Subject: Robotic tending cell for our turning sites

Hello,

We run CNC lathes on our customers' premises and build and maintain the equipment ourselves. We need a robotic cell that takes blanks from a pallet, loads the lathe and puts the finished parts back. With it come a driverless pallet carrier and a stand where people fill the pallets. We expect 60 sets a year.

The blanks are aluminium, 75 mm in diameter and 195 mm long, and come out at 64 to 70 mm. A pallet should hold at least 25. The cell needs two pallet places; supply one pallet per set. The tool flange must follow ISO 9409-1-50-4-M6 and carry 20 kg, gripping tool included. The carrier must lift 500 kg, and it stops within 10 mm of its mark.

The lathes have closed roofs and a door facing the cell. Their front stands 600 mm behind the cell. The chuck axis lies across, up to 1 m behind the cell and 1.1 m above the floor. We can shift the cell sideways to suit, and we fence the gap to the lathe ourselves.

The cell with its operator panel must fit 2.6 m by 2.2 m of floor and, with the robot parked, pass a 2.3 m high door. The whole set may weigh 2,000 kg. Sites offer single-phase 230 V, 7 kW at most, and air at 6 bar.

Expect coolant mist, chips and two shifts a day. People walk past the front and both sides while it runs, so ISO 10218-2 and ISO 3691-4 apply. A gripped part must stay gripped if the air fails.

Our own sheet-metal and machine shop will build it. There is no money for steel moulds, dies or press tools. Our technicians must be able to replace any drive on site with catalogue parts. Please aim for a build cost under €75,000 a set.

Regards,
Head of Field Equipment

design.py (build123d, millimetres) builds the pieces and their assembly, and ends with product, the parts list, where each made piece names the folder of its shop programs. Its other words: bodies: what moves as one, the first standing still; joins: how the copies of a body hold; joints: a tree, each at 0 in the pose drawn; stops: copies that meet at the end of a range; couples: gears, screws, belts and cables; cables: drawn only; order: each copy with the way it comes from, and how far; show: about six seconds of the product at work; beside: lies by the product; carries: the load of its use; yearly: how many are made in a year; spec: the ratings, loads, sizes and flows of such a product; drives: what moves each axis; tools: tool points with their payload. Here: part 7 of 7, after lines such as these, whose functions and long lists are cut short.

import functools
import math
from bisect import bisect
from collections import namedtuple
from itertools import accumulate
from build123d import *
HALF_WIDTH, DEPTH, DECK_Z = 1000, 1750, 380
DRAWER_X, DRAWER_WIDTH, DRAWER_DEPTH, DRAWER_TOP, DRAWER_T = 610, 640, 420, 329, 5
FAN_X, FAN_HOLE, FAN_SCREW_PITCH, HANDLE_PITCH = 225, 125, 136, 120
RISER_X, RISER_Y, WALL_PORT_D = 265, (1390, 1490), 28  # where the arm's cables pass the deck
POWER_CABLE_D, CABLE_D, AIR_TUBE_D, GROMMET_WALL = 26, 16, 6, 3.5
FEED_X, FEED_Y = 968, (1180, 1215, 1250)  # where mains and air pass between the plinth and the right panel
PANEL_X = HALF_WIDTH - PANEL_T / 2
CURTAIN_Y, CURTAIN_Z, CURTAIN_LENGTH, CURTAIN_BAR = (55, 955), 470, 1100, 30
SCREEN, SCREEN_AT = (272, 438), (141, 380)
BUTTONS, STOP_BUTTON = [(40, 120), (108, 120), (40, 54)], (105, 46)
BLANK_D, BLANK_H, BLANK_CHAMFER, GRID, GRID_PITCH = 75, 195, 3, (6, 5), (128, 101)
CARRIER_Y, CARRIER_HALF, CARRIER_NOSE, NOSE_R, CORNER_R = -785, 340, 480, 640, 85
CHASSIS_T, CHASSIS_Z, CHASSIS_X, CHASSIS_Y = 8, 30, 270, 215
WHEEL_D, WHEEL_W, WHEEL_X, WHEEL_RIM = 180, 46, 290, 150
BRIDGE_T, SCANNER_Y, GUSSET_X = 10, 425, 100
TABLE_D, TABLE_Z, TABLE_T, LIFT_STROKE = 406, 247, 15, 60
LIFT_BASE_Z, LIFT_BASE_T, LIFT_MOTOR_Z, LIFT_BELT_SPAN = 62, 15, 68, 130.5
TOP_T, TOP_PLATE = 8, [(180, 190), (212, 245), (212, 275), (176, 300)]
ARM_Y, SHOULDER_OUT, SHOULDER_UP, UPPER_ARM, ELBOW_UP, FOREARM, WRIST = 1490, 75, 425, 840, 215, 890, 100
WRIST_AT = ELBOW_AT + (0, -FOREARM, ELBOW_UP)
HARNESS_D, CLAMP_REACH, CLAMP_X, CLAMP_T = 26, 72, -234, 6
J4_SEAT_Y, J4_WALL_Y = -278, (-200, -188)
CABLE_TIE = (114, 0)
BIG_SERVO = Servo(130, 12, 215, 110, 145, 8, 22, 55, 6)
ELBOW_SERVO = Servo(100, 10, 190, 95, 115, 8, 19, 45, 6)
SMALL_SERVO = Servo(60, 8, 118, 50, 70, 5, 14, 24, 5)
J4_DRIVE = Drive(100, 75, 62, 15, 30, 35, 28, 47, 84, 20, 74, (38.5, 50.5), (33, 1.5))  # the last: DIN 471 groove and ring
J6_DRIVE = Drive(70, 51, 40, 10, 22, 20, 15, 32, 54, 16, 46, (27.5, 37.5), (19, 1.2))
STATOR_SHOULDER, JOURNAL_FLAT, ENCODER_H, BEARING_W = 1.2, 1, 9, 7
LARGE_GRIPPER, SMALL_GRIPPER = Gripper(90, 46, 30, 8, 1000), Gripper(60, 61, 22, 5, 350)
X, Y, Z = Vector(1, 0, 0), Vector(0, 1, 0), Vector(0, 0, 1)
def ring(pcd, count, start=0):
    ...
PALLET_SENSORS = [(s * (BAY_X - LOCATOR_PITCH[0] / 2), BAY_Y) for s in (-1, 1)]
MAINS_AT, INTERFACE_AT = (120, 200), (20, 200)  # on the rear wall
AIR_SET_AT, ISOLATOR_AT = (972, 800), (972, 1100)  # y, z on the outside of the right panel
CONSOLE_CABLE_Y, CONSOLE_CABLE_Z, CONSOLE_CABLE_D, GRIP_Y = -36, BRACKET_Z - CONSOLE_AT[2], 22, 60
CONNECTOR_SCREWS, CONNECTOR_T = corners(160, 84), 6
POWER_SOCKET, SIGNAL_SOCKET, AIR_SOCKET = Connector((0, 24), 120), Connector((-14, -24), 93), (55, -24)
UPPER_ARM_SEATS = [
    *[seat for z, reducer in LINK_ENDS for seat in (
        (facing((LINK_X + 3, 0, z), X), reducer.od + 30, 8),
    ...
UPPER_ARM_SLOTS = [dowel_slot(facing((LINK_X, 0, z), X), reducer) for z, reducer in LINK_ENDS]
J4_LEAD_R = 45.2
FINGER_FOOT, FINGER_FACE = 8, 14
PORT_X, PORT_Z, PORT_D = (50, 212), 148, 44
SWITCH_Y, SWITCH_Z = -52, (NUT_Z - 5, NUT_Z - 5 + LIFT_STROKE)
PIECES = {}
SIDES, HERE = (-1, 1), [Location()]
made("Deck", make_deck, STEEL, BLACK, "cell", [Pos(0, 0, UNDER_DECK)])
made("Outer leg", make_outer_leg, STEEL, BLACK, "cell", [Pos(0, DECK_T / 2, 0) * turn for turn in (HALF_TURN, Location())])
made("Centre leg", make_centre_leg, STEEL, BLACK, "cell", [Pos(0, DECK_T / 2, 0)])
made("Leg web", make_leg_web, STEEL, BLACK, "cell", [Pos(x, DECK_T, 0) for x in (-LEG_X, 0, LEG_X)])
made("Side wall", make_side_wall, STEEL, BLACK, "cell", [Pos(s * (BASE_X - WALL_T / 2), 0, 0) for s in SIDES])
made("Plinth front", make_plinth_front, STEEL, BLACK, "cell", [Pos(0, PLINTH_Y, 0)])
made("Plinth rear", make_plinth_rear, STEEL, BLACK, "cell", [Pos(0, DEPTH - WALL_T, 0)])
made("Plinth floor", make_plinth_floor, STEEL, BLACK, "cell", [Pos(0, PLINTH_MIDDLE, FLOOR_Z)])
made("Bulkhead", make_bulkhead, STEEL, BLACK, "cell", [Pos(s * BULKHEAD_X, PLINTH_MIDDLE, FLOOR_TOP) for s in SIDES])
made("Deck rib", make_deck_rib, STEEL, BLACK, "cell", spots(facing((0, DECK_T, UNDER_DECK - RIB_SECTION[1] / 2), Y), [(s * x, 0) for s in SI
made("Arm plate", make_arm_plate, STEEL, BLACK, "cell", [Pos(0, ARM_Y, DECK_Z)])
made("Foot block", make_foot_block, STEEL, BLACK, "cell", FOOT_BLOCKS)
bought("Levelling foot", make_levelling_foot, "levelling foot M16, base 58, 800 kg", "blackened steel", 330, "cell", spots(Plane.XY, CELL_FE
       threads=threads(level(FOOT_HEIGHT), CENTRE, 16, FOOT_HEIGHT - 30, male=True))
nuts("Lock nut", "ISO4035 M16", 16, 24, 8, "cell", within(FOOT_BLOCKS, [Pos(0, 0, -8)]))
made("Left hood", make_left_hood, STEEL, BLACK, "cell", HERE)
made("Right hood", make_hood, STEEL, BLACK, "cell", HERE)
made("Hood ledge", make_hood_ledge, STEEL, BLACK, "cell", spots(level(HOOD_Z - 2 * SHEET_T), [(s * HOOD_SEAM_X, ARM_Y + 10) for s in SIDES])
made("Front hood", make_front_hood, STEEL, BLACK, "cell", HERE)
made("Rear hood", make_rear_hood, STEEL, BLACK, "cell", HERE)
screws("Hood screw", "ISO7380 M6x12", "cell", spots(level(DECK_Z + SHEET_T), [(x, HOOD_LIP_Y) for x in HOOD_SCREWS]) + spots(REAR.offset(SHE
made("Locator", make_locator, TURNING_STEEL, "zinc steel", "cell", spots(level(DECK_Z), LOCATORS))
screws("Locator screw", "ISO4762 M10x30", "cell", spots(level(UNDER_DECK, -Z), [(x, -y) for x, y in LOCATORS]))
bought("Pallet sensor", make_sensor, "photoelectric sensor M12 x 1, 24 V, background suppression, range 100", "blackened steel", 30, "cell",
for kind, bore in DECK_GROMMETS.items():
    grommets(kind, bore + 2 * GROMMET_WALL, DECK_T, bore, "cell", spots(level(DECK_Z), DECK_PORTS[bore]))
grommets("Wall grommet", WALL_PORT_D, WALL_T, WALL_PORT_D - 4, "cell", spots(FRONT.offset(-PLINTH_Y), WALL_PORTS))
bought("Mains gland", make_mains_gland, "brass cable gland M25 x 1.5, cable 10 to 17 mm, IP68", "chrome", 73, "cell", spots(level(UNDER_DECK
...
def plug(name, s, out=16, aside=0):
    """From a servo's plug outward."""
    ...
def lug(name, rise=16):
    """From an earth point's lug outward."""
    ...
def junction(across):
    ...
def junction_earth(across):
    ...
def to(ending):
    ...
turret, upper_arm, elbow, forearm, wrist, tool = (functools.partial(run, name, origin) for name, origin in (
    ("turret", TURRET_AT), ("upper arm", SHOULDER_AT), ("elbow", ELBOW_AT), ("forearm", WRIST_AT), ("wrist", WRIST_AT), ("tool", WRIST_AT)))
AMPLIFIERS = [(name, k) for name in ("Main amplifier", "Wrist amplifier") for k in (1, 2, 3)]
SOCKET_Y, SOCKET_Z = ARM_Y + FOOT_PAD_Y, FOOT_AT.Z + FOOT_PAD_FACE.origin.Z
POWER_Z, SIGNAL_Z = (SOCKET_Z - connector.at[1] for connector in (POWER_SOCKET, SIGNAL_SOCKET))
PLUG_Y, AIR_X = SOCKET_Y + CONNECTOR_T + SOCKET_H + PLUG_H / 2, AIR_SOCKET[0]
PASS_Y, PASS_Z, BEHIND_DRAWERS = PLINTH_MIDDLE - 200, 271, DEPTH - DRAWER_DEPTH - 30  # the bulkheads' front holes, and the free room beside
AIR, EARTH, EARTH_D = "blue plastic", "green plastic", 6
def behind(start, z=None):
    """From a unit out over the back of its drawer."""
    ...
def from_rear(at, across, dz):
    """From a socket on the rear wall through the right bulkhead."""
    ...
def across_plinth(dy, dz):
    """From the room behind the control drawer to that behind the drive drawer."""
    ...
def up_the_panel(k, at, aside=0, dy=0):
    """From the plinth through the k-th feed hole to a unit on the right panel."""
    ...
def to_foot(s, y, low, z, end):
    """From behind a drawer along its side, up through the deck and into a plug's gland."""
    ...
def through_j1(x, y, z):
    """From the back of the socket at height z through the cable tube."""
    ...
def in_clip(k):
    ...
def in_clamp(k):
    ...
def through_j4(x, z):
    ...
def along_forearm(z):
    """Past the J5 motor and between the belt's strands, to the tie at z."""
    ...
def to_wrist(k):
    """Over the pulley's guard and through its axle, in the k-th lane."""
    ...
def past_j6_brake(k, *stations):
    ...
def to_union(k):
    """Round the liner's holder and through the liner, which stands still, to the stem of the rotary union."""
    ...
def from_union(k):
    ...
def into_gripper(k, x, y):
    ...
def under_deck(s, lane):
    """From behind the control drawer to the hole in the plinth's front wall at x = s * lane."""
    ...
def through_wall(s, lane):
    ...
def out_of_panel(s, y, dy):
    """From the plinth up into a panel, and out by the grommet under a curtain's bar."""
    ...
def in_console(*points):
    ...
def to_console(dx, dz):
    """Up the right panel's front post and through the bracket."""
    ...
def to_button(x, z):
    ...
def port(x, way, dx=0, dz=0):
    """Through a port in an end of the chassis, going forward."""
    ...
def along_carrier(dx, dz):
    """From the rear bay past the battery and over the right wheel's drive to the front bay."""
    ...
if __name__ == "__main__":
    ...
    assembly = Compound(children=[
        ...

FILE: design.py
        *copies("Outer leg"),  # Outer leg
        *copies("Centre leg"),  # Centre leg
        *copies("Leg web"),  # Leg web
        *copies("Side wall"),  # Side wall
        *copies("Plinth front"),  # Plinth front
        *copies("Plinth rear"),  # Plinth rear
        *copies("Plinth floor"),  # Plinth floor
        *copies("Bulkhead"),  # Bulkhead
        *copies("Deck rib"),  # Deck rib
        *copies("Arm plate"),  # Arm plate
        *copies("Foot block"),  # Foot block
        *copies("Levelling foot"),  # Levelling foot
        *copies("Lock nut"),  # Lock nut
        *copies("Left hood"),  # Left hood
        *copies("Right hood"),  # Right hood
        *copies("Hood ledge"),  # Hood ledge
        *copies("Front hood"),  # Front hood
        *copies("Rear hood"),  # Rear hood
        *copies("Hood screw"),  # Hood screw
        *copies("Locator"),  # Locator
        *copies("Locator screw"),  # Locator screw
        *copies("Pallet sensor"),  # Pallet sensor
        *copies("Sensor nut"),  # Sensor nut
        *copies("Deck grommet"),  # Deck grommet
        *copies("Cable grommet"),  # Cable grommet
        *copies("Tube grommet"),  # Tube grommet
        *copies("Wall grommet"),  # Wall grommet
        *copies("Mains gland"),  # Mains gland
        *copies("Drive drawer"),  # Drive drawer
        *copies("Control drawer"),  # Control drawer
        *copies("Drawer front"),  # Drawer front
        *copies("Drawer gasket"),  # Drawer gasket
        *copies("Drawer screw"),  # Drawer screw
        *copies("Runner"),  # Runner
        *copies("Runner slide"),  # Runner slide
        *copies("Runner screw"),  # Runner screw
        *copies("Filter fan"),  # Filter fan
        *copies("Exit filter"),  # Exit filter
        *copies("Filter screw"),  # Filter screw
        *copies("Drawer handle"),  # Drawer handle
        *copies("Handle screw"),  # Handle screw
        *copies("Main amplifier"),  # Main amplifier
        *copies("Wrist amplifier"),  # Wrist amplifier
        *copies("Branch breakers"),  # Branch breakers
        *copies("Braking resistor"),  # Braking resistor
        *copies("Motor terminals"),  # Motor terminals
        *copies("Encoder terminals"),  # Encoder terminals
        *copies("Signal terminals"),  # Signal terminals
        *copies("Motion controller"),  # Motion controller
        *copies("Safety controller"),  # Safety controller
        *copies("Circuit protector"),  # Circuit protector
        *copies("Power supply"),  # Power supply
        *copies("Supply breaker"),  # Supply breaker
        *copies("Contactor"),  # Contactor
        *copies("Mains filter"),  # Mains filter
        *copies("Breaker"),  # Breaker
        *copies("Valve block"),  # Valve block
        *copies("Harness junction"),  # Harness junction
        *copies("Battery"),  # Battery
        *copies("Charge contactor"),  # Charge contactor
        *copies("Fuse box"),  # Fuse box
        *copies("Carrier controller"),  # Carrier controller
        *copies("Carrier driver"),  # Carrier driver
        *copies("Charging contacts"),  # Charging contacts
        *copies("Control screw"),  # Control screw
        *copies("Output board"),  # Output board
        *copies("Board spacer"),  # Board spacer
        *copies("Board screw"),  # Board screw
        *copies("Mains inlet"),  # Mains inlet
        *copies("Machine socket"),  # Machine socket
        *copies("Outer skin"),  # Outer skin
        *copies("Switch skin"),  # Switch skin
        *copies("Inner skin"),  # Inner skin
        *copies("Edge strip"),  # Edge strip
        *copies("Console edge strip"),  # Console edge strip
        *copies("Sill"),  # Sill
        *copies("Kick rail"),  # Kick rail
        *copies("Skirting"),  # Skirting
        *copies("Window liner"),  # Window liner
        *copies("Pane frame"),  # Pane frame
        *copies("Pane"),  # Pane
        *copies("Pane bead"),  # Pane bead
        *copies("Pane screw"),  # Pane screw
        *copies("Panel screw"),  # Panel screw
        *copies("Light curtain"),  # Light curtain
        *copies("Grommet"),  # Grommet
        *copies("Curtain lens"),  # Curtain lens
        *copies("Curtain screw"),  # Curtain screw
        *copies("Weld nut"),  # Weld nut
        *copies("Scanner bracket"),  # Scanner bracket
        *copies("Switch pad"),  # Switch pad
        *copies("Air set"),  # Air set
        *copies("Isolator"),  # Isolator
        *copies("Wall unit screw"),  # Wall unit screw
        *copies("Bracket pad"),  # Bracket pad
        *copies("Console back"),  # Console back
        *copies("Console rim"),  # Console rim
        *copies("Console front"),  # Console front
        *copies("Console post"),  # Console post
        *copies("Console bracket"),  # Console bracket
        *copies("Console grip"),  # Console grip
        *copies("Grip pad"),  # Grip pad
        *copies("Grip screw"),  # Grip screw
        *copies("Console grommet"),  # Console grommet
        *copies("Bracket grommet"),  # Bracket grommet
        *copies("Console screw"),  # Console screw
        *copies("Screen screw"),  # Screen screw
        *copies("Bracket screw"),  # Bracket screw
        *copies("Bracket bolt"),  # Bracket bolt
        *copies("Panel PC"),  # Panel PC
        *copies("Push button"),  # Push button
        *copies("Button block"),  # Button block
        *copies("Stop button"),  # Stop button
        *copies("Stop collar"),  # Stop collar
        *copies("Long rail"),  # Long rail
        *copies("Short rail"),  # Short rail
        *copies("Rail screw"),  # Rail screw
        *copies("Frame spacer"),  # Frame spacer
        *copies("Spacer screw"),  # Spacer screw
        *copies("Tray dowel"),  # Tray dowel
        *copies("Pallet tray"),  # Pallet tray
        *copies("Grid inlay"),  # Grid inlay
        *copies("Tray clamp"),  # Tray clamp
        *copies("Tray screw"),  # Tray screw
        *copies("Slot nut"),  # Slot nut
        *copies("Pallet cone"),  # Pallet cone
        *copies("Cone bolt"),  # Cone bolt
        *copies("Blank"),  # Blank
        *copies("Stand top"),  # Stand top
        *copies("Stand side"),  # Stand side
        *copies("Stand end"),  # Stand end
        *copies("Stand leg"),  # Stand leg
        *copies("Stand rib"),  # Stand rib
        *copies("Wing rib"),  # Wing rib
        *copies("Stand locator"),  # Stand locator
        *copies("Stand screw"),  # Stand screw
        *copies("Foot"),  # Foot
        *copies("Foot bolt"),  # Foot bolt
        *copies("Foot dowel"),  # Foot dowel
        *copies("Connector plate"),  # Connector plate
        *copies("Connector screw"),  # Connector screw
        *copies("Arm connector"),  # Arm connector
        *copies("Power plug"),  # Power plug
        *copies("Signal connector"),  # Signal connector
        *copies("Signal plug"),  # Signal plug
        *copies("Socket screw"),  # Socket screw
        *copies("Air fitting"),  # Air fitting
        *copies("Cable tube"),  # Cable tube
        *copies("Tube screw"),  # Tube screw
        *copies("Turret"),  # Turret
        *copies("J1 reducer case"),  # J1 reducer case
        *copies("J1 reducer output"),  # J1 reducer output
        *copies("J1 reducer input"),  # J1 reducer input
        *copies("J1 dowel"),  # J1 dowel
        *copies("J1 case screw"),  # J1 case screw
        *copies("Stop dog"),  # Stop dog
        *copies("Dog screw"),  # Dog screw
        *copies("J1 output screw"),  # J1 output screw
        *copies("Centre gear"),  # Centre gear
        *copies("Gear screw"),  # Gear screw
        *copies("J1 seal"),  # J1 seal
        *copies("Plug seal"),  # Plug seal
        *copies("Grease plug"),  # Grease plug
        *copies("J1 motor"),  # J1 motor
        *copies("J1 motor shaft"),  # J1 motor shaft
        *copies("J1 motor screw"),  # J1 motor screw
        *copies("Pinion"),  # Pinion
        *copies("Pinion washer"),  # Pinion washer
        *copies("Pinion screw"),  # Pinion screw
        *copies("J2 reducer case"),  # J2 reducer case
        *copies("J2 reducer output"),  # J2 reducer output
        *copies("J2 reducer input"),  # J2 reducer input
        *copies("J2 dowel"),  # J2 dowel
        *copies("J2 case screw"),  # J2 case screw
        *copies("J2 motor"),  # J2 motor
        *copies("J2 motor shaft"),  # J2 motor shaft
        *copies("J2 motor screw"),  # J2 motor screw
        *copies("J2 draw bolt"),  # J2 draw bolt
        *copies("Hood frame"),  # Hood frame
        *copies("Hood frame screw"),  # Hood frame screw
        *copies("Turret hood"),  # Turret hood
        *copies("Turret hood screw"),  # Turret hood screw
        *copies("Harness bracket"),  # Harness bracket
        *copies("Harness bracket screw"),  # Harness bracket screw
        *copies("Harness clip"),  # Harness clip
        *copies("Clip screw"),  # Clip screw
        *copies("Drain plug"),  # Drain plug
        *copies("Upper arm"),  # Upper arm
        *copies("J2 pressure ring"),  # J2 pressure ring
        *copies("J2 output screw"),  # J2 output screw
        *copies("J3 pressure ring"),  # J3 pressure ring
        *copies("J3 output screw"),  # J3 output screw
        *copies("Link plug"),  # Link plug
        *copies("Core plug"),  # Core plug
        *copies("Link cap"),  # Link cap
        *copies("Cap screw"),  # Cap screw
        *copies("Cable clamp"),  # Cable clamp
        *copies("Clamp screw"),  # Clamp screw
        *copies("Pinch screw"),  # Pinch screw
        *copies("Pinch nut"),  # Pinch nut
        *copies("Elbow"),  # Elbow
        *copies("J3 reducer case"),  # J3 reducer case
        *copies("J3 reducer output"),  # J3 reducer output
        *copies("J3 reducer input"),  # J3 reducer input
        *copies("J3 dowel"),  # J3 dowel
        *copies("J3 case screw"),  # J3 case screw
        *copies("J3 motor"),  # J3 motor
        *copies("J3 motor shaft"),  # J3 motor shaft
        *copies("J3 motor screw"),  # J3 motor screw
        *copies("J3 draw bolt"),  # J3 draw bolt
        *copies("Elbow hood"),  # Elbow hood
        *copies("Elbow hood screw"),  # Elbow hood screw
        *copies("J4 reducer case"),  # J4 reducer case
        *copies("J4 reducer output"),  # J4 reducer output
        *copies("J4 reducer input"),  # J4 reducer input
        *copies("J4 dowel"),  # J4 dowel
        *copies("J4 case screw"),  # J4 case screw
        *copies("J4 stator"),  # J4 stator
        *copies("J4 rotor"),  # J4 rotor
        *copies("J4 rotor shaft"),  # J4 rotor shaft
        *copies("J4 rotor screw"),  # J4 rotor screw
        *copies("J4 bearing outer"),  # J4 bearing outer
        *copies("J4 bearing inner"),  # J4 bearing inner
        *copies("J4 brake"),  # J4 brake
        *copies("J4 brake disc"),  # J4 brake disc
        *copies("J4 encoder"),  # J4 encoder
        *copies("J4 encoder ring"),  # J4 encoder ring
        *copies("J4 brake screw"),  # J4 brake screw
        *copies("J4 circlip"),  # J4 circlip
        *copies("Vent plug"),  # Vent plug
        *copies("Barrel gasket"),  # Barrel gasket
        *copies("Barrel cover"),  # Barrel cover
        *copies("Barrel screw"),  # Barrel screw
        *copies("Valve shelf"),  # Valve shelf
        *copies("Shelf grommet"),  # Shelf grommet
        *copies("Lead grommet"),  # Lead grommet
        *copies("Silencer"),  # Silencer
        *copies("Box side"),  # Box side
        *copies("Box back"),  # Box back
        *copies("Box rim"),  # Box rim
        *copies("Box gasket"),  # Box gasket
        *copies("Box lid"),  # Box lid
        *copies("Box screw"),  # Box screw
        *copies("Forearm collar"),  # Forearm collar
        *copies("Forearm liner"),  # Forearm liner
        *copies("Forearm"),  # Forearm
        *copies("J4 output screw"),  # J4 output screw
        *copies("J5 reducer case"),  # J5 reducer case
        *copies("J5 reducer output"),  # J5 reducer output
        *copies("J5 reducer input"),  # J5 reducer input
        *copies("J5 dowel"),  # J5 dowel
        *copies("J5 case screw"),  # J5 case screw
        *copies("Motor plate"),  # Motor plate
        *copies("J5 motor"),  # J5 motor
        *copies("J5 motor shaft"),  # J5 motor shaft
        *copies("J5 motor screw"),  # J5 motor screw
        *copies("Motor plate screw"),  # Motor plate screw
        *copies("J5 motor pulley"),  # J5 motor pulley
        *copies("J5 pulley screw"),  # J5 pulley screw
        *copies("J5 input pulley"),  # J5 input pulley
        *copies("J5 bearing outer"),  # J5 bearing outer
        *copies("J5 bearing inner"),  # J5 bearing inner
        *copies("J5 input screw"),  # J5 input screw
        *copies("J5 belt"),  # J5 belt
        *copies("Cable tie"),  # Cable tie
        *copies("Tie screw"),  # Tie screw
        *copies("Cover gasket"),  # Cover gasket
        *copies("Wrist cover"),  # Wrist cover
        *copies("Forearm cover"),  # Forearm cover
        *copies("Cover screw"),  # Cover screw
        *copies("Wrist body"),  # Wrist body
        *copies("J5 output screw"),  # J5 output screw
        *copies("Pulley axle"),  # Pulley axle
        *copies("Axle screw"),  # Axle screw
        *copies("Pulley guard"),  # Pulley guard
        *copies("J6 reducer case"),  # J6 reducer case
        *copies("J6 reducer output"),  # J6 reducer output
        *copies("J6 reducer input"),  # J6 reducer input
        *copies("J6 dowel"),  # J6 dowel
        *copies("J6 case screw"),  # J6 case screw
        *copies("J6 stator"),  # J6 stator
        *copies("J6 rotor"),  # J6 rotor
        *copies("J6 rotor shaft"),  # J6 rotor shaft
        *copies("J6 rotor screw"),  # J6 rotor screw
        *copies("J6 bearing outer"),  # J6 bearing outer
        *copies("J6 bearing inner"),  # J6 bearing inner
        *copies("J6 brake"),  # J6 brake
        *copies("J6 brake disc"),  # J6 brake disc
        *copies("J6 encoder"),  # J6 encoder
        *copies("J6 encoder ring"),  # J6 encoder ring
        *copies("J6 brake screw"),  # J6 brake screw
        *copies("J6 circlip"),  # J6 circlip
        *copies("Tail cap"),  # Tail cap
        *copies("Tail screw"),  # Tail screw
        *copies("Tool flange"),  # Tool flange
        *copies("Liner holder"),  # Liner holder
        *copies("Wrist liner"),  # Wrist liner
        *copies("J6 output screw"),  # J6 output screw
        *copies("Flange pin"),  # Flange pin
        *copies("Tool adapter"),  # Tool adapter
        *copies("Adapter screw"),  # Adapter screw
        *copies("Rotary union"),  # Rotary union
        *copies("Union stem"),  # Union stem
        *copies("Union screw"),  # Union screw
        *copies("Tool hub"),  # Tool hub
        *copies("Hub screw"),  # Hub screw
        *copies("Small gripper"),  # Small gripper
        *copies("Small jaw"),  # Small jaw
        *copies("Small jaw pinion"),  # Small jaw pinion
        *copies("Large gripper"),  # Large gripper
        *copies("Large jaw"),  # Large jaw
        *copies("Large jaw pinion"),  # Large jaw pinion
        *copies("Gripper screw"),  # Gripper screw
        *copies("Small finger"),  # Small finger
        *copies("Finger"),  # Finger
        *copies("Finger screw"),  # Finger screw
        *copies("Chassis floor"),  # Chassis floor
        *copies("Chassis side"),  # Chassis side
        *copies("Chassis end"),  # Chassis end
        *copies("Bridge gusset"),  # Bridge gusset
        *copies("Front bridge"),  # Front bridge
        *copies("Rear bridge"),  # Rear bridge
        *copies("Lid post"),  # Lid post
        *copies("Cover post"),  # Cover post
        *copies("Side skirt"),  # Side skirt
        *copies("End skirt"),  # End skirt
        *copies("Rear skirt"),  # Rear skirt
        *copies("Skirt lug"),  # Skirt lug
        *copies("Corner lug"),  # Corner lug
        *copies("Skirt screw"),  # Skirt screw
        *copies("Carrier stop"),  # Carrier stop
        *copies("Carrier stop block"),  # Carrier stop block
        *copies("Battery switch"),  # Battery switch
        *copies("Battery knob"),  # Battery knob
        *copies("Bay cover"),  # Bay cover
        *copies("Scan wall"),  # Scan wall
        *copies("Bay screw"),  # Bay screw
        *copies("Carrier lid"),  # Carrier lid
        *copies("Lid screw"),  # Lid screw
        *copies("Hatch"),  # Hatch
        *copies("Hatch screw"),  # Hatch screw
        *copies("Scanner"),  # Scanner
        *copies("Unit screw"),  # Unit screw
        *copies("Wheel drive"),  # Wheel drive
        *copies("Wheel drive output"),  # Wheel drive output
        *copies("Gearbox screw"),  # Gearbox screw
        *copies("Wheel hub"),  # Wheel hub
        *copies("Tyre"),  # Tyre
        *copies("Wheel screw"),  # Wheel screw
        *copies("Wheel cap"),  # Wheel cap
        *copies("Wheel cap screw"),  # Wheel cap screw
        *copies("Castor plate"),  # Castor plate
        *copies("Castor fork"),  # Castor fork
        *copies("Castor wheel"),  # Castor wheel
        *copies("Castor screw"),  # Castor screw
        *copies("Lift spacer"),  # Lift spacer
        *copies("Lift base"),  # Lift base
        *copies("Lift base screw"),  # Lift base screw
        *copies("Lift motor"),  # Lift motor
        *copies("Lift motor shaft"),  # Lift motor shaft
        *copies("Lift motor screw"),  # Lift motor screw
        *copies("Thrust housing"),  # Thrust housing
        *copies("Thrust ring"),  # Thrust ring
        *copies("Thrust screw"),  # Thrust screw
        *copies("Ball screw"),  # Ball screw
        *copies("Lift stop"),  # Lift stop
        *copies("Lift stop screw"),  # Lift stop screw
        *copies("Ball nut"),  # Ball nut
        *copies("Screw pulley"),  # Screw pulley
        *copies("Lift motor pulley"),  # Lift motor pulley
        *copies("Lift pulley screw"),  # Lift pulley screw
        *copies("Lift belt"),  # Lift belt
        *copies("Switch bracket"),  # Switch bracket
        *copies("Switch screw"),  # Switch screw
        *copies("Limit switch"),  # Limit switch
        *copies("Guide post"),  # Guide post
        *copies("Guide post screw"),  # Guide post screw
        *copies("Guide bush"),  # Guide bush
        *copies("Guide rod"),  # Guide rod
        *copies("Nut tube"),  # Nut tube
        *copies("Nut screw"),  # Nut screw
        *copies("Lift table"),  # Lift table
        *copies("Table guard"),  # Table guard
        *copies("Rod screw"),  # Rod screw
        *copies("Table screw"),  # Table screw
        *copies("Pedestal bracket"),  # Pedestal bracket
        *copies("Pedestal screw"),  # Pedestal screw
        *copies("Top plate"),  # Top plate
        *copies("Top plate screw"),  # Top plate screw
        *copies("Top plate nut"),  # Top plate nut
        *copies("Pad"),  # Pad
        *copies("Pad screw"),  # Pad screw
        *copies("Main earth lock washer"),  # Main earth lock washer
        *copies("Main earth lug"),  # Main earth lug
        *copies("Main earth screw"),  # Main earth screw
        *copies("Earth lock washer"),  # Earth lock washer
        *copies("Earth lug"),  # Earth lug
        *copies("Earth screw"),  # Earth screw
    ])

# Supply rails
#   230 V 32 A, mains (6 mm2): inlet, main switch on the right panel, breaker, filter, two safety contactors in series, branch breakers.
#     The two cables in the panel are clamped at the deck and at the switch.
#     Branches: 20 A and 2.5 mm2 to each main amplifier, 10 A and 1.5 mm2 to the three wrist amplifiers; from the filter, 6 A and 1 mm2 to the power supply.
#   Earth (10 mm2 on M6): from the inlet to the welded plinth, and from there to both drawers, both panels, the console and the motor terminals.
#     By the power cable and the harness (4 mm2 or less on M4) to foot, turret, elbow, forearm and wrist. Each wire end has a lug, a screw and a toothed washer of its own.
#   24 V 20 A, power supply, ahead of the contactors, through the circuit protector: safety controller with curtains, bay scanner and output boards (6 A),
#     logic of the six amplifiers with their encoders (6 A), motion controller with sensors and panel PC (4 A), each fan (2 A). The arm's safe position lives on with the contactors open.
#   6 bar, air set on the right panel: foot, harness, junction and valve block in the box on the elbow, whose exhaust leaves by the silencer;
#     one tube by the rotary union to each gripper, which air opens and a spring closes.
#   48 V 24 Ah, battery of the carrier (16 mm2): switch with 80 A fuse in the rear skirt, fuse box; 30 A and 4 mm2 to each driver, 10 A to the vehicle controller,
#     whose 24 V 5 A outlet feeds board, scanners and switches. The charging contacts are dead until the controller, docked, closes the fused charge contactor, which feeds in behind the switch.
# Loads
#   J1 to J3 motors, 18 A and 50 A peak (4 mm2, poles of 70 A), J4 to J6 motors, 5 A and 15 A peak (1 mm2, poles of 16 A): each from its amplifier
#     by the motor terminals, the power cable and the power plug; from J3 on by harness and junction.
#     No DC link is shared: each main amplifier has a braking resistor of its own, and each wrist amplifier a built-in one.
#   Encoders J1 to J6: by the signal plug, the encoder cable and the encoder terminals, each to its own amplifier, which sends its safe position to the safety controller.
#   Brakes J1 to J6: output boards 1 and 2. Gripper valves: board 3. Gripper switches: by the union's slip ring to the motion controller.
#     All by the signal terminals, the signal cable and the signal plug.
#   Stop button (two channels) and reset button: cables of their own to the safety controller, which drops both contactors, the amplifiers' safe torque off and the brakes' 24 V.
#   Light curtains and bay scanner: safety controller. While the arm works over the pallets the front pair guards and the rear pair is muted;
#     while it stays behind the rear pair that one guards, and the front pair is muted for a change of pallets. The two are never muted together.
#     All through that mute the scanner watches both bays, above carrier and blanks. Whatever it sees is latched: the arm stays behind the rear pair
#     until the front pair guards again, the field is clear and the reset button is pressed, from outside.
#   Machine tool's socket: stop circuit, door and chuck interlock, two channels each, to the safety controller; the handshake to the motion controller.
#   Pallet sensors, the air set's pressure switch and the panel PC with its two other buttons: motion controller.
#   Wheel and lift motors with encoders, 60 A peak: carrier drivers; their brakes: board 4.
#   Scanners, stop buttons, limit switches: vehicle controller, whose safety relay drops the drivers' safe torque off and the brakes.
# All cables leave a drawer over its back, where they hang in a loop of 450 for pulling it out; they are drawn without it
CABLES = [
    # mains and earth
    cable(CABLE_D, from_rear(MAINS_AT, 0, -25), cell((600, FEED_Y[0] + 10, 250), (900, FEED_Y[0], 276)), up_the_panel(0, ISOLATOR_AT, -9)),
    cable(CABLE_D, behind(lead("Breaker", across=-4), 250), up_the_panel(2, ISOLATOR_AT, 9)),
    cable(EARTH_D, from_rear(MAINS_AT, 4, -42), cell((302, 1238, 205), (300, 1232, 165)), to(lug("inlet")), finish=EARTH),
    *[cable(EARTH_D, lug(f"to {tray}"), cell((s * 300, 1272, 182), (s * 310, 1312, 214)), to(lug(tray, 28)), finish=EARTH) for s, tray in zip(SIDES, ("drives", "controls"))],
    cable(EARTH_D, lug("to motors"), cell((-340, 1235, 215), (-400, 1330, 275), (-480, 1392, 280)), to(terminal("Motor terminals", across=70)), finish=EARTH),
    *[cable(EARTH_D, lug(f"to {name}"), cell((s * 340, 1175, 190), (s * 700, 1215, 310)), through_wall(s, 950), cell((s * 955, 920, 330), (s * 968, 856, 326)), to(lug(name)), finish=EARTH)
      for s, name in zip(SIDES, ("left panel", "right panel"))],
    cable(EARTH_D, lug("to console"), cell((340, 1206, 180)), to_console(-3.2, -3.5), in_console((24, -50, CONSOLE_CABLE_Z + 25), (19, -54, CONSOLE_CABLE_Z + 60)), to(lug("console")), finish=EARTH),
    cable(4, cell((-33, SOCKET_Y, POWER_Z), (-30, ARM_Y + 100, POWER_Z - 6), (-5, ARM_Y + 72, POWER_Z - 22), (52, ARM_Y + 30, SOCKET_Z - 14)), to(lug("foot")), finish=EARTH),
    cable(4, through_j1(21, 0, POWER_Z), turret((24, -20, 118), (22, -60, 127)), to(lug("turret")), finish=EARTH),
    cable(4, junction_earth(30), elbow((48, -124, ELBOW_UP + 8), (48, -144, ELBOW_UP + 8)), to(lug("elbow", 12)), finish=EARTH),
    cable(3, junction_earth(-22), through_j4(0, -8.5), along_forearm(-10.5), forearm((-86, CABLE_TIE[0] + 8, -10), (-96, 108, -9), (-96, 96, -8)), to(lug("forearm", 6)), finish=EARTH),
    cable(3, junction_earth(-30), through_j4(-0.5, 0), to_wrist(5), past_j6_brake(5, 16), wrist(*[(x, y, z) for y, (x, z) in zip((25, 30, 33), ring(62.6, 8, 0)[3:0:-1])]), to(lug("wrist", 12)), finish=EARTH),
    cable(12, lead("Breaker", across=11, out=40), to(lead("Mains filter", across=-16, out=40))),
    cable(12, lead("Mains filter", across=18, out=40), to(lead("Contactor", 2, -8, 40))),
    cable(12, lead("Contactor", 2, 14, 40), to(lead("Contactor", 1, -8, 40))),
    cable(12, behind(lead("Contactor", 1, 14)), cell((640, PASS_Y + 20, 240)), across_plinth(20, -20), to(behind(lead("Branch breakers", across=-22), 250))),
    cable(7, lead("Mains filter", out=60), to(lead("Supply breaker", across=-2, out=60))),
    cable(7, lead("Supply breaker", across=7), to(lead("Power supply", across=-18))),
    *[cable(9, lead("Branch breakers", across=10 * k - 18, out=36), cell((-400, 1412, 262), (-600, 1412, 270)), to(lead("Main amplifier", k, -28, 36))) for k in (1, 2, 3)],
    cable(8, lead("Branch breakers", across=26), to(lead("Wrist amplifier", 3, -17))),
    *[cable(8, lead("Wrist amplifier", k + 1, -17, 40), to(lead("Wrist amplifier", k, -17, 40))) for k in (1, 2)],
    # 24 V, buses and safety circuit
    cable(8, lead("Power supply", across=20), to(lead("Circuit protector", across=-10))),
    cable(6, lead("Circuit protector", across=2, out=40), to(lead("Safety controller", across=-24, out=40))),
    cable(5, lead("Circuit protector", across=10, out=50), cell((430, 1405, 270)), to(lead("Motion controller", across=-25, out=40))),
    cable(6, behind(lead("Circuit protector", across=6), 255), across_plinth(-20, 15), to(behind(lead(*AMPLIFIERS[-1], 8)))),
    cable(4, lead("Circuit protector", across=18, out=14), cell((546, 1470, 236), (542, 1520, 238), (540, 1640, 236), (450, 1675, 232), (DRAWER_X - FAN_X + 57, 1680, 230), (DRAWER_X - FAN_X + 57, 1699, 230))),
    cable(4, behind(lead("Circuit protector", across=15), 245), across_plinth(-20, -10), cell((-700, 1270, 250), (-822, 1380, 250), (-822, 1460, 250), (-822, 1650, 250), (-DRAWER_X - FAN_X + 57, 1680, 245), (-DRAWER_X - FAN_X + 57, 1699, 245))),
    cable(5, lead("Safety controller", across=30, out=20), to(lead("Motion controller", across=-18, out=20))),
    cable(7, behind(lead("Motion controller", across=28)), across_plinth(10, 35), to(behind(lead(*AMPLIFIERS[-1], -8)))),
    cable(7, behind(lead("Safety controller", across=24)), across_plinth(-10, 5), to(behind(lead(*AMPLIFIERS[-1], 0)))),
    *[cable(d, lead(*one, across, out), to(lead(*other, across, out))) for one, other in zip(AMPLIFIERS, AMPLIFIERS[1:]) for d, across, out in ((7, -8, 20), (7, 0, 52), (6, 8, 62))],
    *[cable(8, lead("Main amplifier", k, 36), cell((x, 1385 - 12 * k, 300)), to(terminal("Braking resistor", across=14 * k - 28))) for k, x in ((1, -860), (2, -770), (3, -705))],
    *[cable(5, lead("Safety controller", across=6 * k - 22, out=60), cell((600, 1388, 248)), to(lead("Contactor", k, 3, 60))) for k in (1, 2)],
    *[cable(5, lead("Safety controller", across=-25, out=14), cell((460, 1450, 235), (470, 1475, 225)), to(pad(k, 32, 0, 50))) for k in (1, 2)],
    *[cable(5, lead("Motion controller", across=-6 * k, out=24), cell((430, 1425, 280), (468, 1460, 240)), to(pad(k, -10, -20, 50))) for k in (1, 2)],
    cable(8, from_rear(INTERFACE_AT, -4, 12), to(behind(lead("Motion controller", across=20)))),
    cable(8, from_rear(INTERFACE_AT, 4, 0), to(behind(lead("Safety controller", across=16)))),
    cable(3, behind(lead("Motion controller", across=14)), cell((520, FEED_Y[1] + 20, 295), (900, FEED_Y[1] + 4, 280)), up_the_panel(1, AIR_SET_AT, 6, 4)),
    *[cable(4, behind(lead("Motion controller", across=6 + 2 * s)), under_deck(s, PALLET_SENSORS[1][0]), cell((x, y + 60, 305), (x, y + 8, 310), (x, y, DECK_Z - 45)))
      for s, (x, y) in zip(SIDES, PALLET_SENSORS)],
    *[cable(5, behind(lead("Safety controller", across=6 + 3 * s + y / 300)), out_of_panel(s, y, -2), cell(*[(s * (PANEL_X - 48), y, CURTAIN_Z + dz) for dz in (-22, 0)]))
      for s in SIDES for y in CURTAIN_Y],
    cable(4, behind(lead("Safety controller", across=-10)), out_of_panel(-1, CURTAIN_Y[1], 2.5), cell((-926, 976, 446), (-926, 988, 520), (-904, 974, 660), (-899, 978, 716)),
          on_unit("Scanner", 3, (-60, 0, 30), (-32, 0, 30))),
    # console: the panel PC, the stop button, the reset button, and two buttons of the PC
    cable(8, behind(lead("Motion controller")), to_console(0, 4.5), in_console((50, -26, CONSOLE_CABLE_Z - 30), (SCREEN_AT[0] - 65, -24, SCREEN_AT[1] + 30))),
    cable(6, behind(lead("Safety controller", across=-2)), to_console(3.2, -3.5), in_console((24, -26, CONSOLE_CABLE_Z - 40), (30, -22, 190), (100, -22, 110)), to_button(*STOP_BUTTON)),
    cable(4, behind(lead("Safety controller", across=-6)), to_console(6.5, 2), in_console((18, -26, CONSOLE_CABLE_Z - 40), (20, -22, 190)), to_button(*BUTTONS[2])),
    *[cable(4, in_console(*[(SCREEN_AT[0] - 50 + 12 * k, -20, z) for z in (SCREEN_AT[1] - 65, 180)]), to_button(*at)) for k, at in enumerate(BUTTONS[:2])],
    # from the drawers to the arm's foot
    *[cable(12 if k < 3 else 7, lead(*unit, 22, 24), to(terminal("Motor terminals", across=22 * k - 58, rise=40))) for k, unit in enumerate(AMPLIFIERS)],
    *[cable(6, lead(*unit, 14, 46), to(terminal("Encoder terminals", across=22 * k - 58, rise=44))) for k, unit in enumerate(AMPLIFIERS)],
    *[cable(6, pad(k, 0, 20, 70), cell((490, 1450, 250)), to(terminal("Signal terminals", across=20 * k + 10))) for k in (1, 2)],
    cable(7, lead("Motion controller", across=24, out=20), to(terminal("Signal terminals", across=-50))),
    cable(POWER_CABLE_D, trunk("Motor terminals", 40), cell((-490, 1245, 185)), to_foot(-1, RISER_Y[1], 190, POWER_Z, -POWER_SOCKET.length / 2 - 20)),
    cable(CABLE_D, trunk("Encoder terminals", 60), to_foot(-1, RISER_Y[0], 255, SIGNAL_Z + 4, SIGNAL_SOCKET.at[0] - SIGNAL_SOCKET.length / 2 - 20)),
    cable(CABLE_D, trunk("Signal terminals", 60), to_foot(1, RISER_Y[0], 255, SIGNAL_Z + 4, SIGNAL_SOCKET.at[0] + SIGNAL_SOCKET.length / 2 + 20)),
    cable(AIR_TUBE_D, to(up_the_panel(1, AIR_SET_AT, -4, -3)), cell((900, FEED_Y[1] - 3, 276), (500, 1200, 240)), to_foot(1, RISER_Y[1], 220, SIGNAL_Z - 25, 0)[:-3],
          cell((RISER_X - 20, 1660, SIGNAL_Z - 25), (110, 1690, SIGNAL_Z - 14), (AIR_X + 6, SOCKET_Y + 42, SIGNAL_Z), (AIR_X, SOCKET_Y + 23, SIGNAL_Z)), finish=AIR),
    # in the arm
    cable(AIR_TUBE_D, cell((AIR_X, SOCKET_Y, SIGNAL_Z), (AIR_X - 8, SOCKET_Y - 25, SIGNAL_Z - 4), (15, ARM_Y + 80, SOCKET_Z + 5)), through_j1(-11, 0, SIGNAL_Z)[2:4], finish=AIR),
    cable(11, through_j1(-11, 0, SIGNAL_Z)[:4]),
    cable(12, through_j1(12, 9, POWER_Z), turret((14, 10, 160), (16, 22, 270), (36, 40, 328), (80, 68, 352), (138, 97, 354), (168, 118, 335), (170, 120, 297)), to(plug("J1", BIG_SERVO, 4, 6))),
    cable(6, cell((6, SOCKET_Y, SIGNAL_Z), (4, ARM_Y + 80, SIGNAL_Z - 8), (4, ARM_Y + 38, SIGNAL_Z - 12), (4, ARM_Y + 20, SIGNAL_Z + 7)), through_j1(4, 19, SIGNAL_Z)[3:],
          turret((6, 20, 160), (6, 34, 270), (27, 52, 326), (72, 80, 348), (128, 108, 348), (155, 127, 330), (156, 128, 296)), to(plug("J1", BIG_SERVO, 4, -8))),
    cable(12, through_j1(12, -9, POWER_Z), turret((23, -13, 123), (52, -23, 136), (110, -29, 138), (152, -2, 143), (169, 32, 166), (166, 33, 205)), to(plug("J2", BIG_SERVO, 12, 6))),
    cable(6, through_j1(-2, -19, SIGNAL_Z), turret((8, -25, 124), (44, -35, 140), (114, -41, 140), (166, -8, 144), (183, 32, 172), (175, 36, 220)), to(plug("J2", BIG_SERVO, 14, -8))),

    # The harness passes under the upper arm's sweep and rises outside it. Its loops, 660 at J2 and 700 at J3, keep a radius of three diameters over both ranges
    cable(HARNESS_D, through_j1(-11, 0, POWER_Z)[:-1],
          turret((-10, 6, 117), (-11, 33, 156), (-17, 70, 183), (-32, 113, 198), (-48, 158, 200), (-61, 200, 186), (-74, 228, 153), (-86, 234, 111)), in_clip(0),
          turret((-98, 173, 24), (-112, 133, 8), (-125, 90, 3), (-142, 48, 5)), to(in_clip(1)),
          turret((-169, -70, 10), (-215, -108, 13), (-254, -152, 21), (-273, -192, 60), (-282, -198, 118), (-284, -165, 166)),
          upper_arm((-282, -34, -47), (-274, 26, -50), (-261, 84, -48), (-247, 138, -27)), in_clamp(0), upper_arm((-239, 206, 180), (-238, 228, 400), (-239, 178, 590)), in_clamp(1),
          upper_arm(*[(x, y, UPPER_ARM + z) for x, y, z in ((-246, 96, -46), (-257, 29, -32), (-278, -37, -24), (-303, -101, -9), (-311, -166, 14), (-286, -225, 39), (-229, -261, 53), (-160, -266, 57))]),
          elbow((-92, -251, 53)), in_clip(2), elbow((27, -215, 31), (52, -186, 29), (64, -150, 38), (63, -117, 60), (54, -97, 94)), on_unit("Shelf grommet", 1, (0, 0, -6), (0, 0, 14)),
          finish="#b9b9b9 plastic"),
    cable(AIR_TUBE_D, junction(-32), to(terminal("Valve block", across=-23, rise=24)), finish=AIR),
    cable(AIR_TUBE_D, on_unit("Valve block", 1, (-21, -42, 30), (-21, -70, 30), (-21, -91, 21)), on_unit("Silencer", 1, (0, 0, -CONNECTOR_T)), finish=AIR),
    cable(5, junction(17), to(pad(3, 32, 0, 70))),
    cable(4, junction(23), to(pad(3, -10, -20, 60))),
    cable(12, on_unit("Harness junction", 1, (32, 24, 36), (32, 49, 25)), on_unit("Lead grommet", 1, (0, 0, 0)),
          elbow((62, -41, 109), (68, -64, 92), (78, -90, 82), (90, -114, 68), (103, -127, 46), (115, -122, 22), (124, -102, 7)), to(plug("J3", ELBOW_SERVO, 26))),
    cable(5, pad(3, 0, 20), to(terminal("Valve block", across=26, rise=24))),
    cable(6, junction(4), elbow((22, -100, 222), (6, -134, ELBOW_UP - 34), (0, -156, ELBOW_UP - 44), *[(0, J4_WALL_Y[0] + y, ELBOW_UP - J4_LEAD_R) for y in (20, 8, -4)], (3, J4_WALL_Y[0] - 12, ELBOW_UP - 44))),
    cable(4, junction(11), elbow((32, -100, 222), (16, -140, ELBOW_UP - 28), (14, J4_WALL_Y[1] + J4_DRIVE.brake_h + ENCODER_H, ELBOW_UP - 32))),
    cable(3, junction(-2), elbow((14, -100, 220), (-4, -134, ELBOW_UP - 34), (-10, -154, ELBOW_UP - 45), (-10, -170, ELBOW_UP - 45), (-9, -178, ELBOW_UP - 41))),
    cable(7, junction(-9), through_j4(5, 4), forearm((20, 430, 0)), to(plug("J5", SMALL_SERVO))),
    cable(6, junction(-18), through_j4(5, -4), to_wrist(4)[:-1], wrist((-36.5, 2, -1.5), (-30.5, 11, -1), (-J6_DRIVE.brake / 2 - 2, 20, 0))),
    cable(3, wrist((-J6_DRIVE.brake / 2 - 2, 20, 0), (-31, 12, -2), (-31, -6, -2), (-30, -15, 0))),
    *[cable(4, terminal("Valve block", across=12 * k - 12, rise=44), through_j4(-5, 5 * k - 5), to_union(k), finish=AIR) for k in range(3)],
    cable(3, junction(-25), through_j4(0, 8.5), to_union(3)),
    # in the tool, beyond the rotary union
    *[cable(4, from_union(k), into_gripper(k, -2, 0), finish=AIR) for k in range(3)],
    cable(3, from_union(3), into_gripper(0, 2.5, -1.6)),
    *[cable(3, to(into_gripper(k, 2.5, 1.6)), into_gripper(k + 1, 2.5, -1.6)) for k in (0, 1)],
    # in the carrier, all below the scanners' plane
    cable(12, lead("Battery", across=-30, out=10), carried((234, 360, 174), (200, 402, 160), (150, 418, 142)), on_unit("Battery switch", 1, (12, 18, -36))),
    cable(12, on_unit("Battery switch", 1, (-6, 21, -36)), carried((170, 418, 128)), along_carrier(0, -4)[:-2], carried((213, -170, 150), (222, -211, 148)), to(lead("Fuse box", across=-8, out=-8))),
    cable(10, carried((40, 410, CHASSIS_Z - CHASSIS_T), (42, 410, 55), (75, 402, 100), (130, 396, 160), (235, 375, 172)), to(terminal("Charge contactor", across=10, rise=22))),
    cable(10, lead("Charge contactor", across=-6, out=20), carried((215, 398, 135), (140, 396, 134)), on_unit("Battery switch", 1, (0, 6, -72), (0, 0, -50))),
    cable(4, lead("Charge contactor", across=2, out=16), along_carrier(-6, 10), carried((150, -232, 168), (-100, -232, 170)), to(terminal("Carrier controller", across=62, rise=16))),
    *[cable(8, arched("Fuse box", 1, 6 * k - 8, -1), to(arched("Carrier driver", k, 26, 1))) for k in (1, 2, 3)],
    cable(6, terminal("Fuse box", across=17, rise=26), carried((150, -262, 180), (-80, -262, 180)), to(terminal("Carrier controller", across=52, rise=18))),
    *[cable(5, terminal(*one, rise=rise), to(terminal("Carrier driver", k, -22, 24))) for k, (one, rise) in enumerate(
        ((("Carrier controller", 1, 70), 16), (("Carrier driver", 1, -12), 24), (("Carrier driver", 2, -12), 24)), 1)],
    *[cable(5, terminal("Carrier controller", across=across, rise=18), carried((-90, -275, 178), (100, -275, 172)), to(pad(4, *at))) for across, at in ((44, (32, 0)), (36, (-10, -20)))],
    *[cable(9, lead("Carrier driver", k, 4 - 14 * (k == 3), 6), to(port(s * PORT_X[0], -1, 6 * s)), carried((s * 66, -120, 152), (s * 84, -50, 160), (s * 100, -10, WHEEL_D / 2 + 40))) for s, k in zip(SIDES, (1, 3))],
    cable(7, lead("Carrier driver", 2, 12, 6), to(port(PORT_X[0], -1, -8)), carried((52, -100, 168), (60, 90, 172)), to(plug("Lift", SMALL_SERVO))),
    *[cable(4, pad(4, x, 20, 24), to(port(PORT_X[1], -1, -12, -6)), carried(*way)) for x, way in (
        (22, [(185, -90, 155), (150, -20, WHEEL_D / 2 + 40)]), (0, [(150, -172, 155), (-150, -172, 155), (-175, -80, 155), (-150, -20, WHEEL_D / 2 + 40)]),
        (-22, [(175, -60, 165), (70, 70, 172), (50, 120, 170), (SMALL_SERVO.frame / 2, LIFT_BELT_SPAN, 168)]))],
    *[cable(4, lead("Carrier controller", across=20 + 6 * k, out=12), carried((-90, -228, 162)), to(port(-PORT_X[0], -1, 8, 8)), carried((-24, -150, z), (0, -105, z), (0, -80, z))) for k, z in enumerate(SWITCH_Z)],
    cable(5, terminal("Carrier controller", rise=20), carried((-170, -330, 179), (-90, -385, 165), (-32, -SCANNER_Y + 16, 135))),
    cable(4, terminal("Carrier controller", across=8, rise=20), carried((-150, -330, 179), (-40, -378, 172), (70, -388, 150)), run("carrier", (0, 0, 0), point(CARRIER_STOPS[0], 0, 0, -44))),
    *[cable(d, start, carried((60, 383, z), (150, 384, z)), along_carrier(dx, 9), carried((150, -228, z + 8), (-120, -228, z + 12)), to(lead("Carrier controller", across=dx - 20, out=12)))
      for d, dx, z, start in ((5, 0, 160, carried((10, SCANNER_Y - 32, 150), (16, SCANNER_Y - 40, 153))), (4, 8, 150, run("carrier", (0, 0, 0), point(CARRIER_STOPS[1], 0, 0, -44)) + carried((-75, 392, 135), (-30, 383, 145))))]]

ROLL = 360 / (math.pi * WHEEL_D)  # degrees of wheel for a millimetre of travel


def move(seconds, arm=(), travel=None, **others):
    drives = {} if travel is None else {"travel": travel, **{name: round(travel * ROLL) for name in WHEEL_BODIES}}
    return {"move": {**dict(zip(ARM_AXES, arm)), **drives, **{name.replace("_", " "): value for name, value in others.items()}}, "seconds": seconds}


OVER_BLANK, NEAR_BLANK, AT_BLANK = ((-0.28, j2, j3, 89.74, -89.9, j6) for j2, j3, j6 in ((18.92, 36.83, 25.75), (30.1, 38.13, 38.23), (31.95, 38.04, 40)))
GRIP = LARGE_GRIPPER.jaw_at + FINGER_FACE - BLANK_D / 2
SWUNG, AT_CHUCK = (30, -38, 25, 0, -60, 60), (168, 22, 12, 0, -34, -30)
TURNED = (AT_CHUCK[0], *SWUNG[1:])  # still folded up, as it must be to pass between the panels

product = {
    "name": "Machine tending cell with pallet carrier",
    "yearly": 60,
    "pieces": {name: piece.entry for name, piece in PIECES.items()},
    "bodies": BODIES,
    "joints": JOINTS,
    "couples": COUPLES,
    "drives": DRIVES,
    "stops": [{"joint": "lift", "at": LIFT_STROKE, "between": ["Ball nut-1", "Lift stop-1"]}],
    "beside": ["Stand top-1"],  # the stand is a unit of its own, on its own feet
    "joins": JOINS,
    "cables": CABLES,
    "order": ORDER,
    "tools": [{"on": "Tool flange-1", "at": xyz(WRIST_AT - Y * WRIST), "payload_kg": 20},
              {"on": "Top plate-1", "at": [0, CARRIER_Y, TOP_UNDER + TOP_T], "payload_kg": 500}],
    "carries": [{"on": named("Locator", 5, 6, 7, 8), "newtons": 5000}, {"on": named("Stand locator"), "newtons": 5000}],
    "show": [move(1.4, OVER_BLANK, CARRIER_RUN[0] / 2), move(1.0, NEAR_BLANK, CARRIER_RUN[0]), move(0.3, AT_BLANK), move(0.3, jaw_2=GRIP), move(0.3, NEAR_BLANK, lift=15),
             move(0.9, OVER_BLANK, lift=LIFT_STROKE), move(0.8, SWUNG), move(1.4, TURNED), move(0.9, AT_CHUCK), move(0.3, jaw_2=0, jaw_1=4, jaw_3=7), move(0.9, TURNED), move(1.2, SWUNG, lift=0),
             move(1.8, (0,) * 6, 0, jaw_1=0, jaw_3=0)],
    "spec": {"grams": 1_830_000, "volts": 230, "watts": 7000},
}
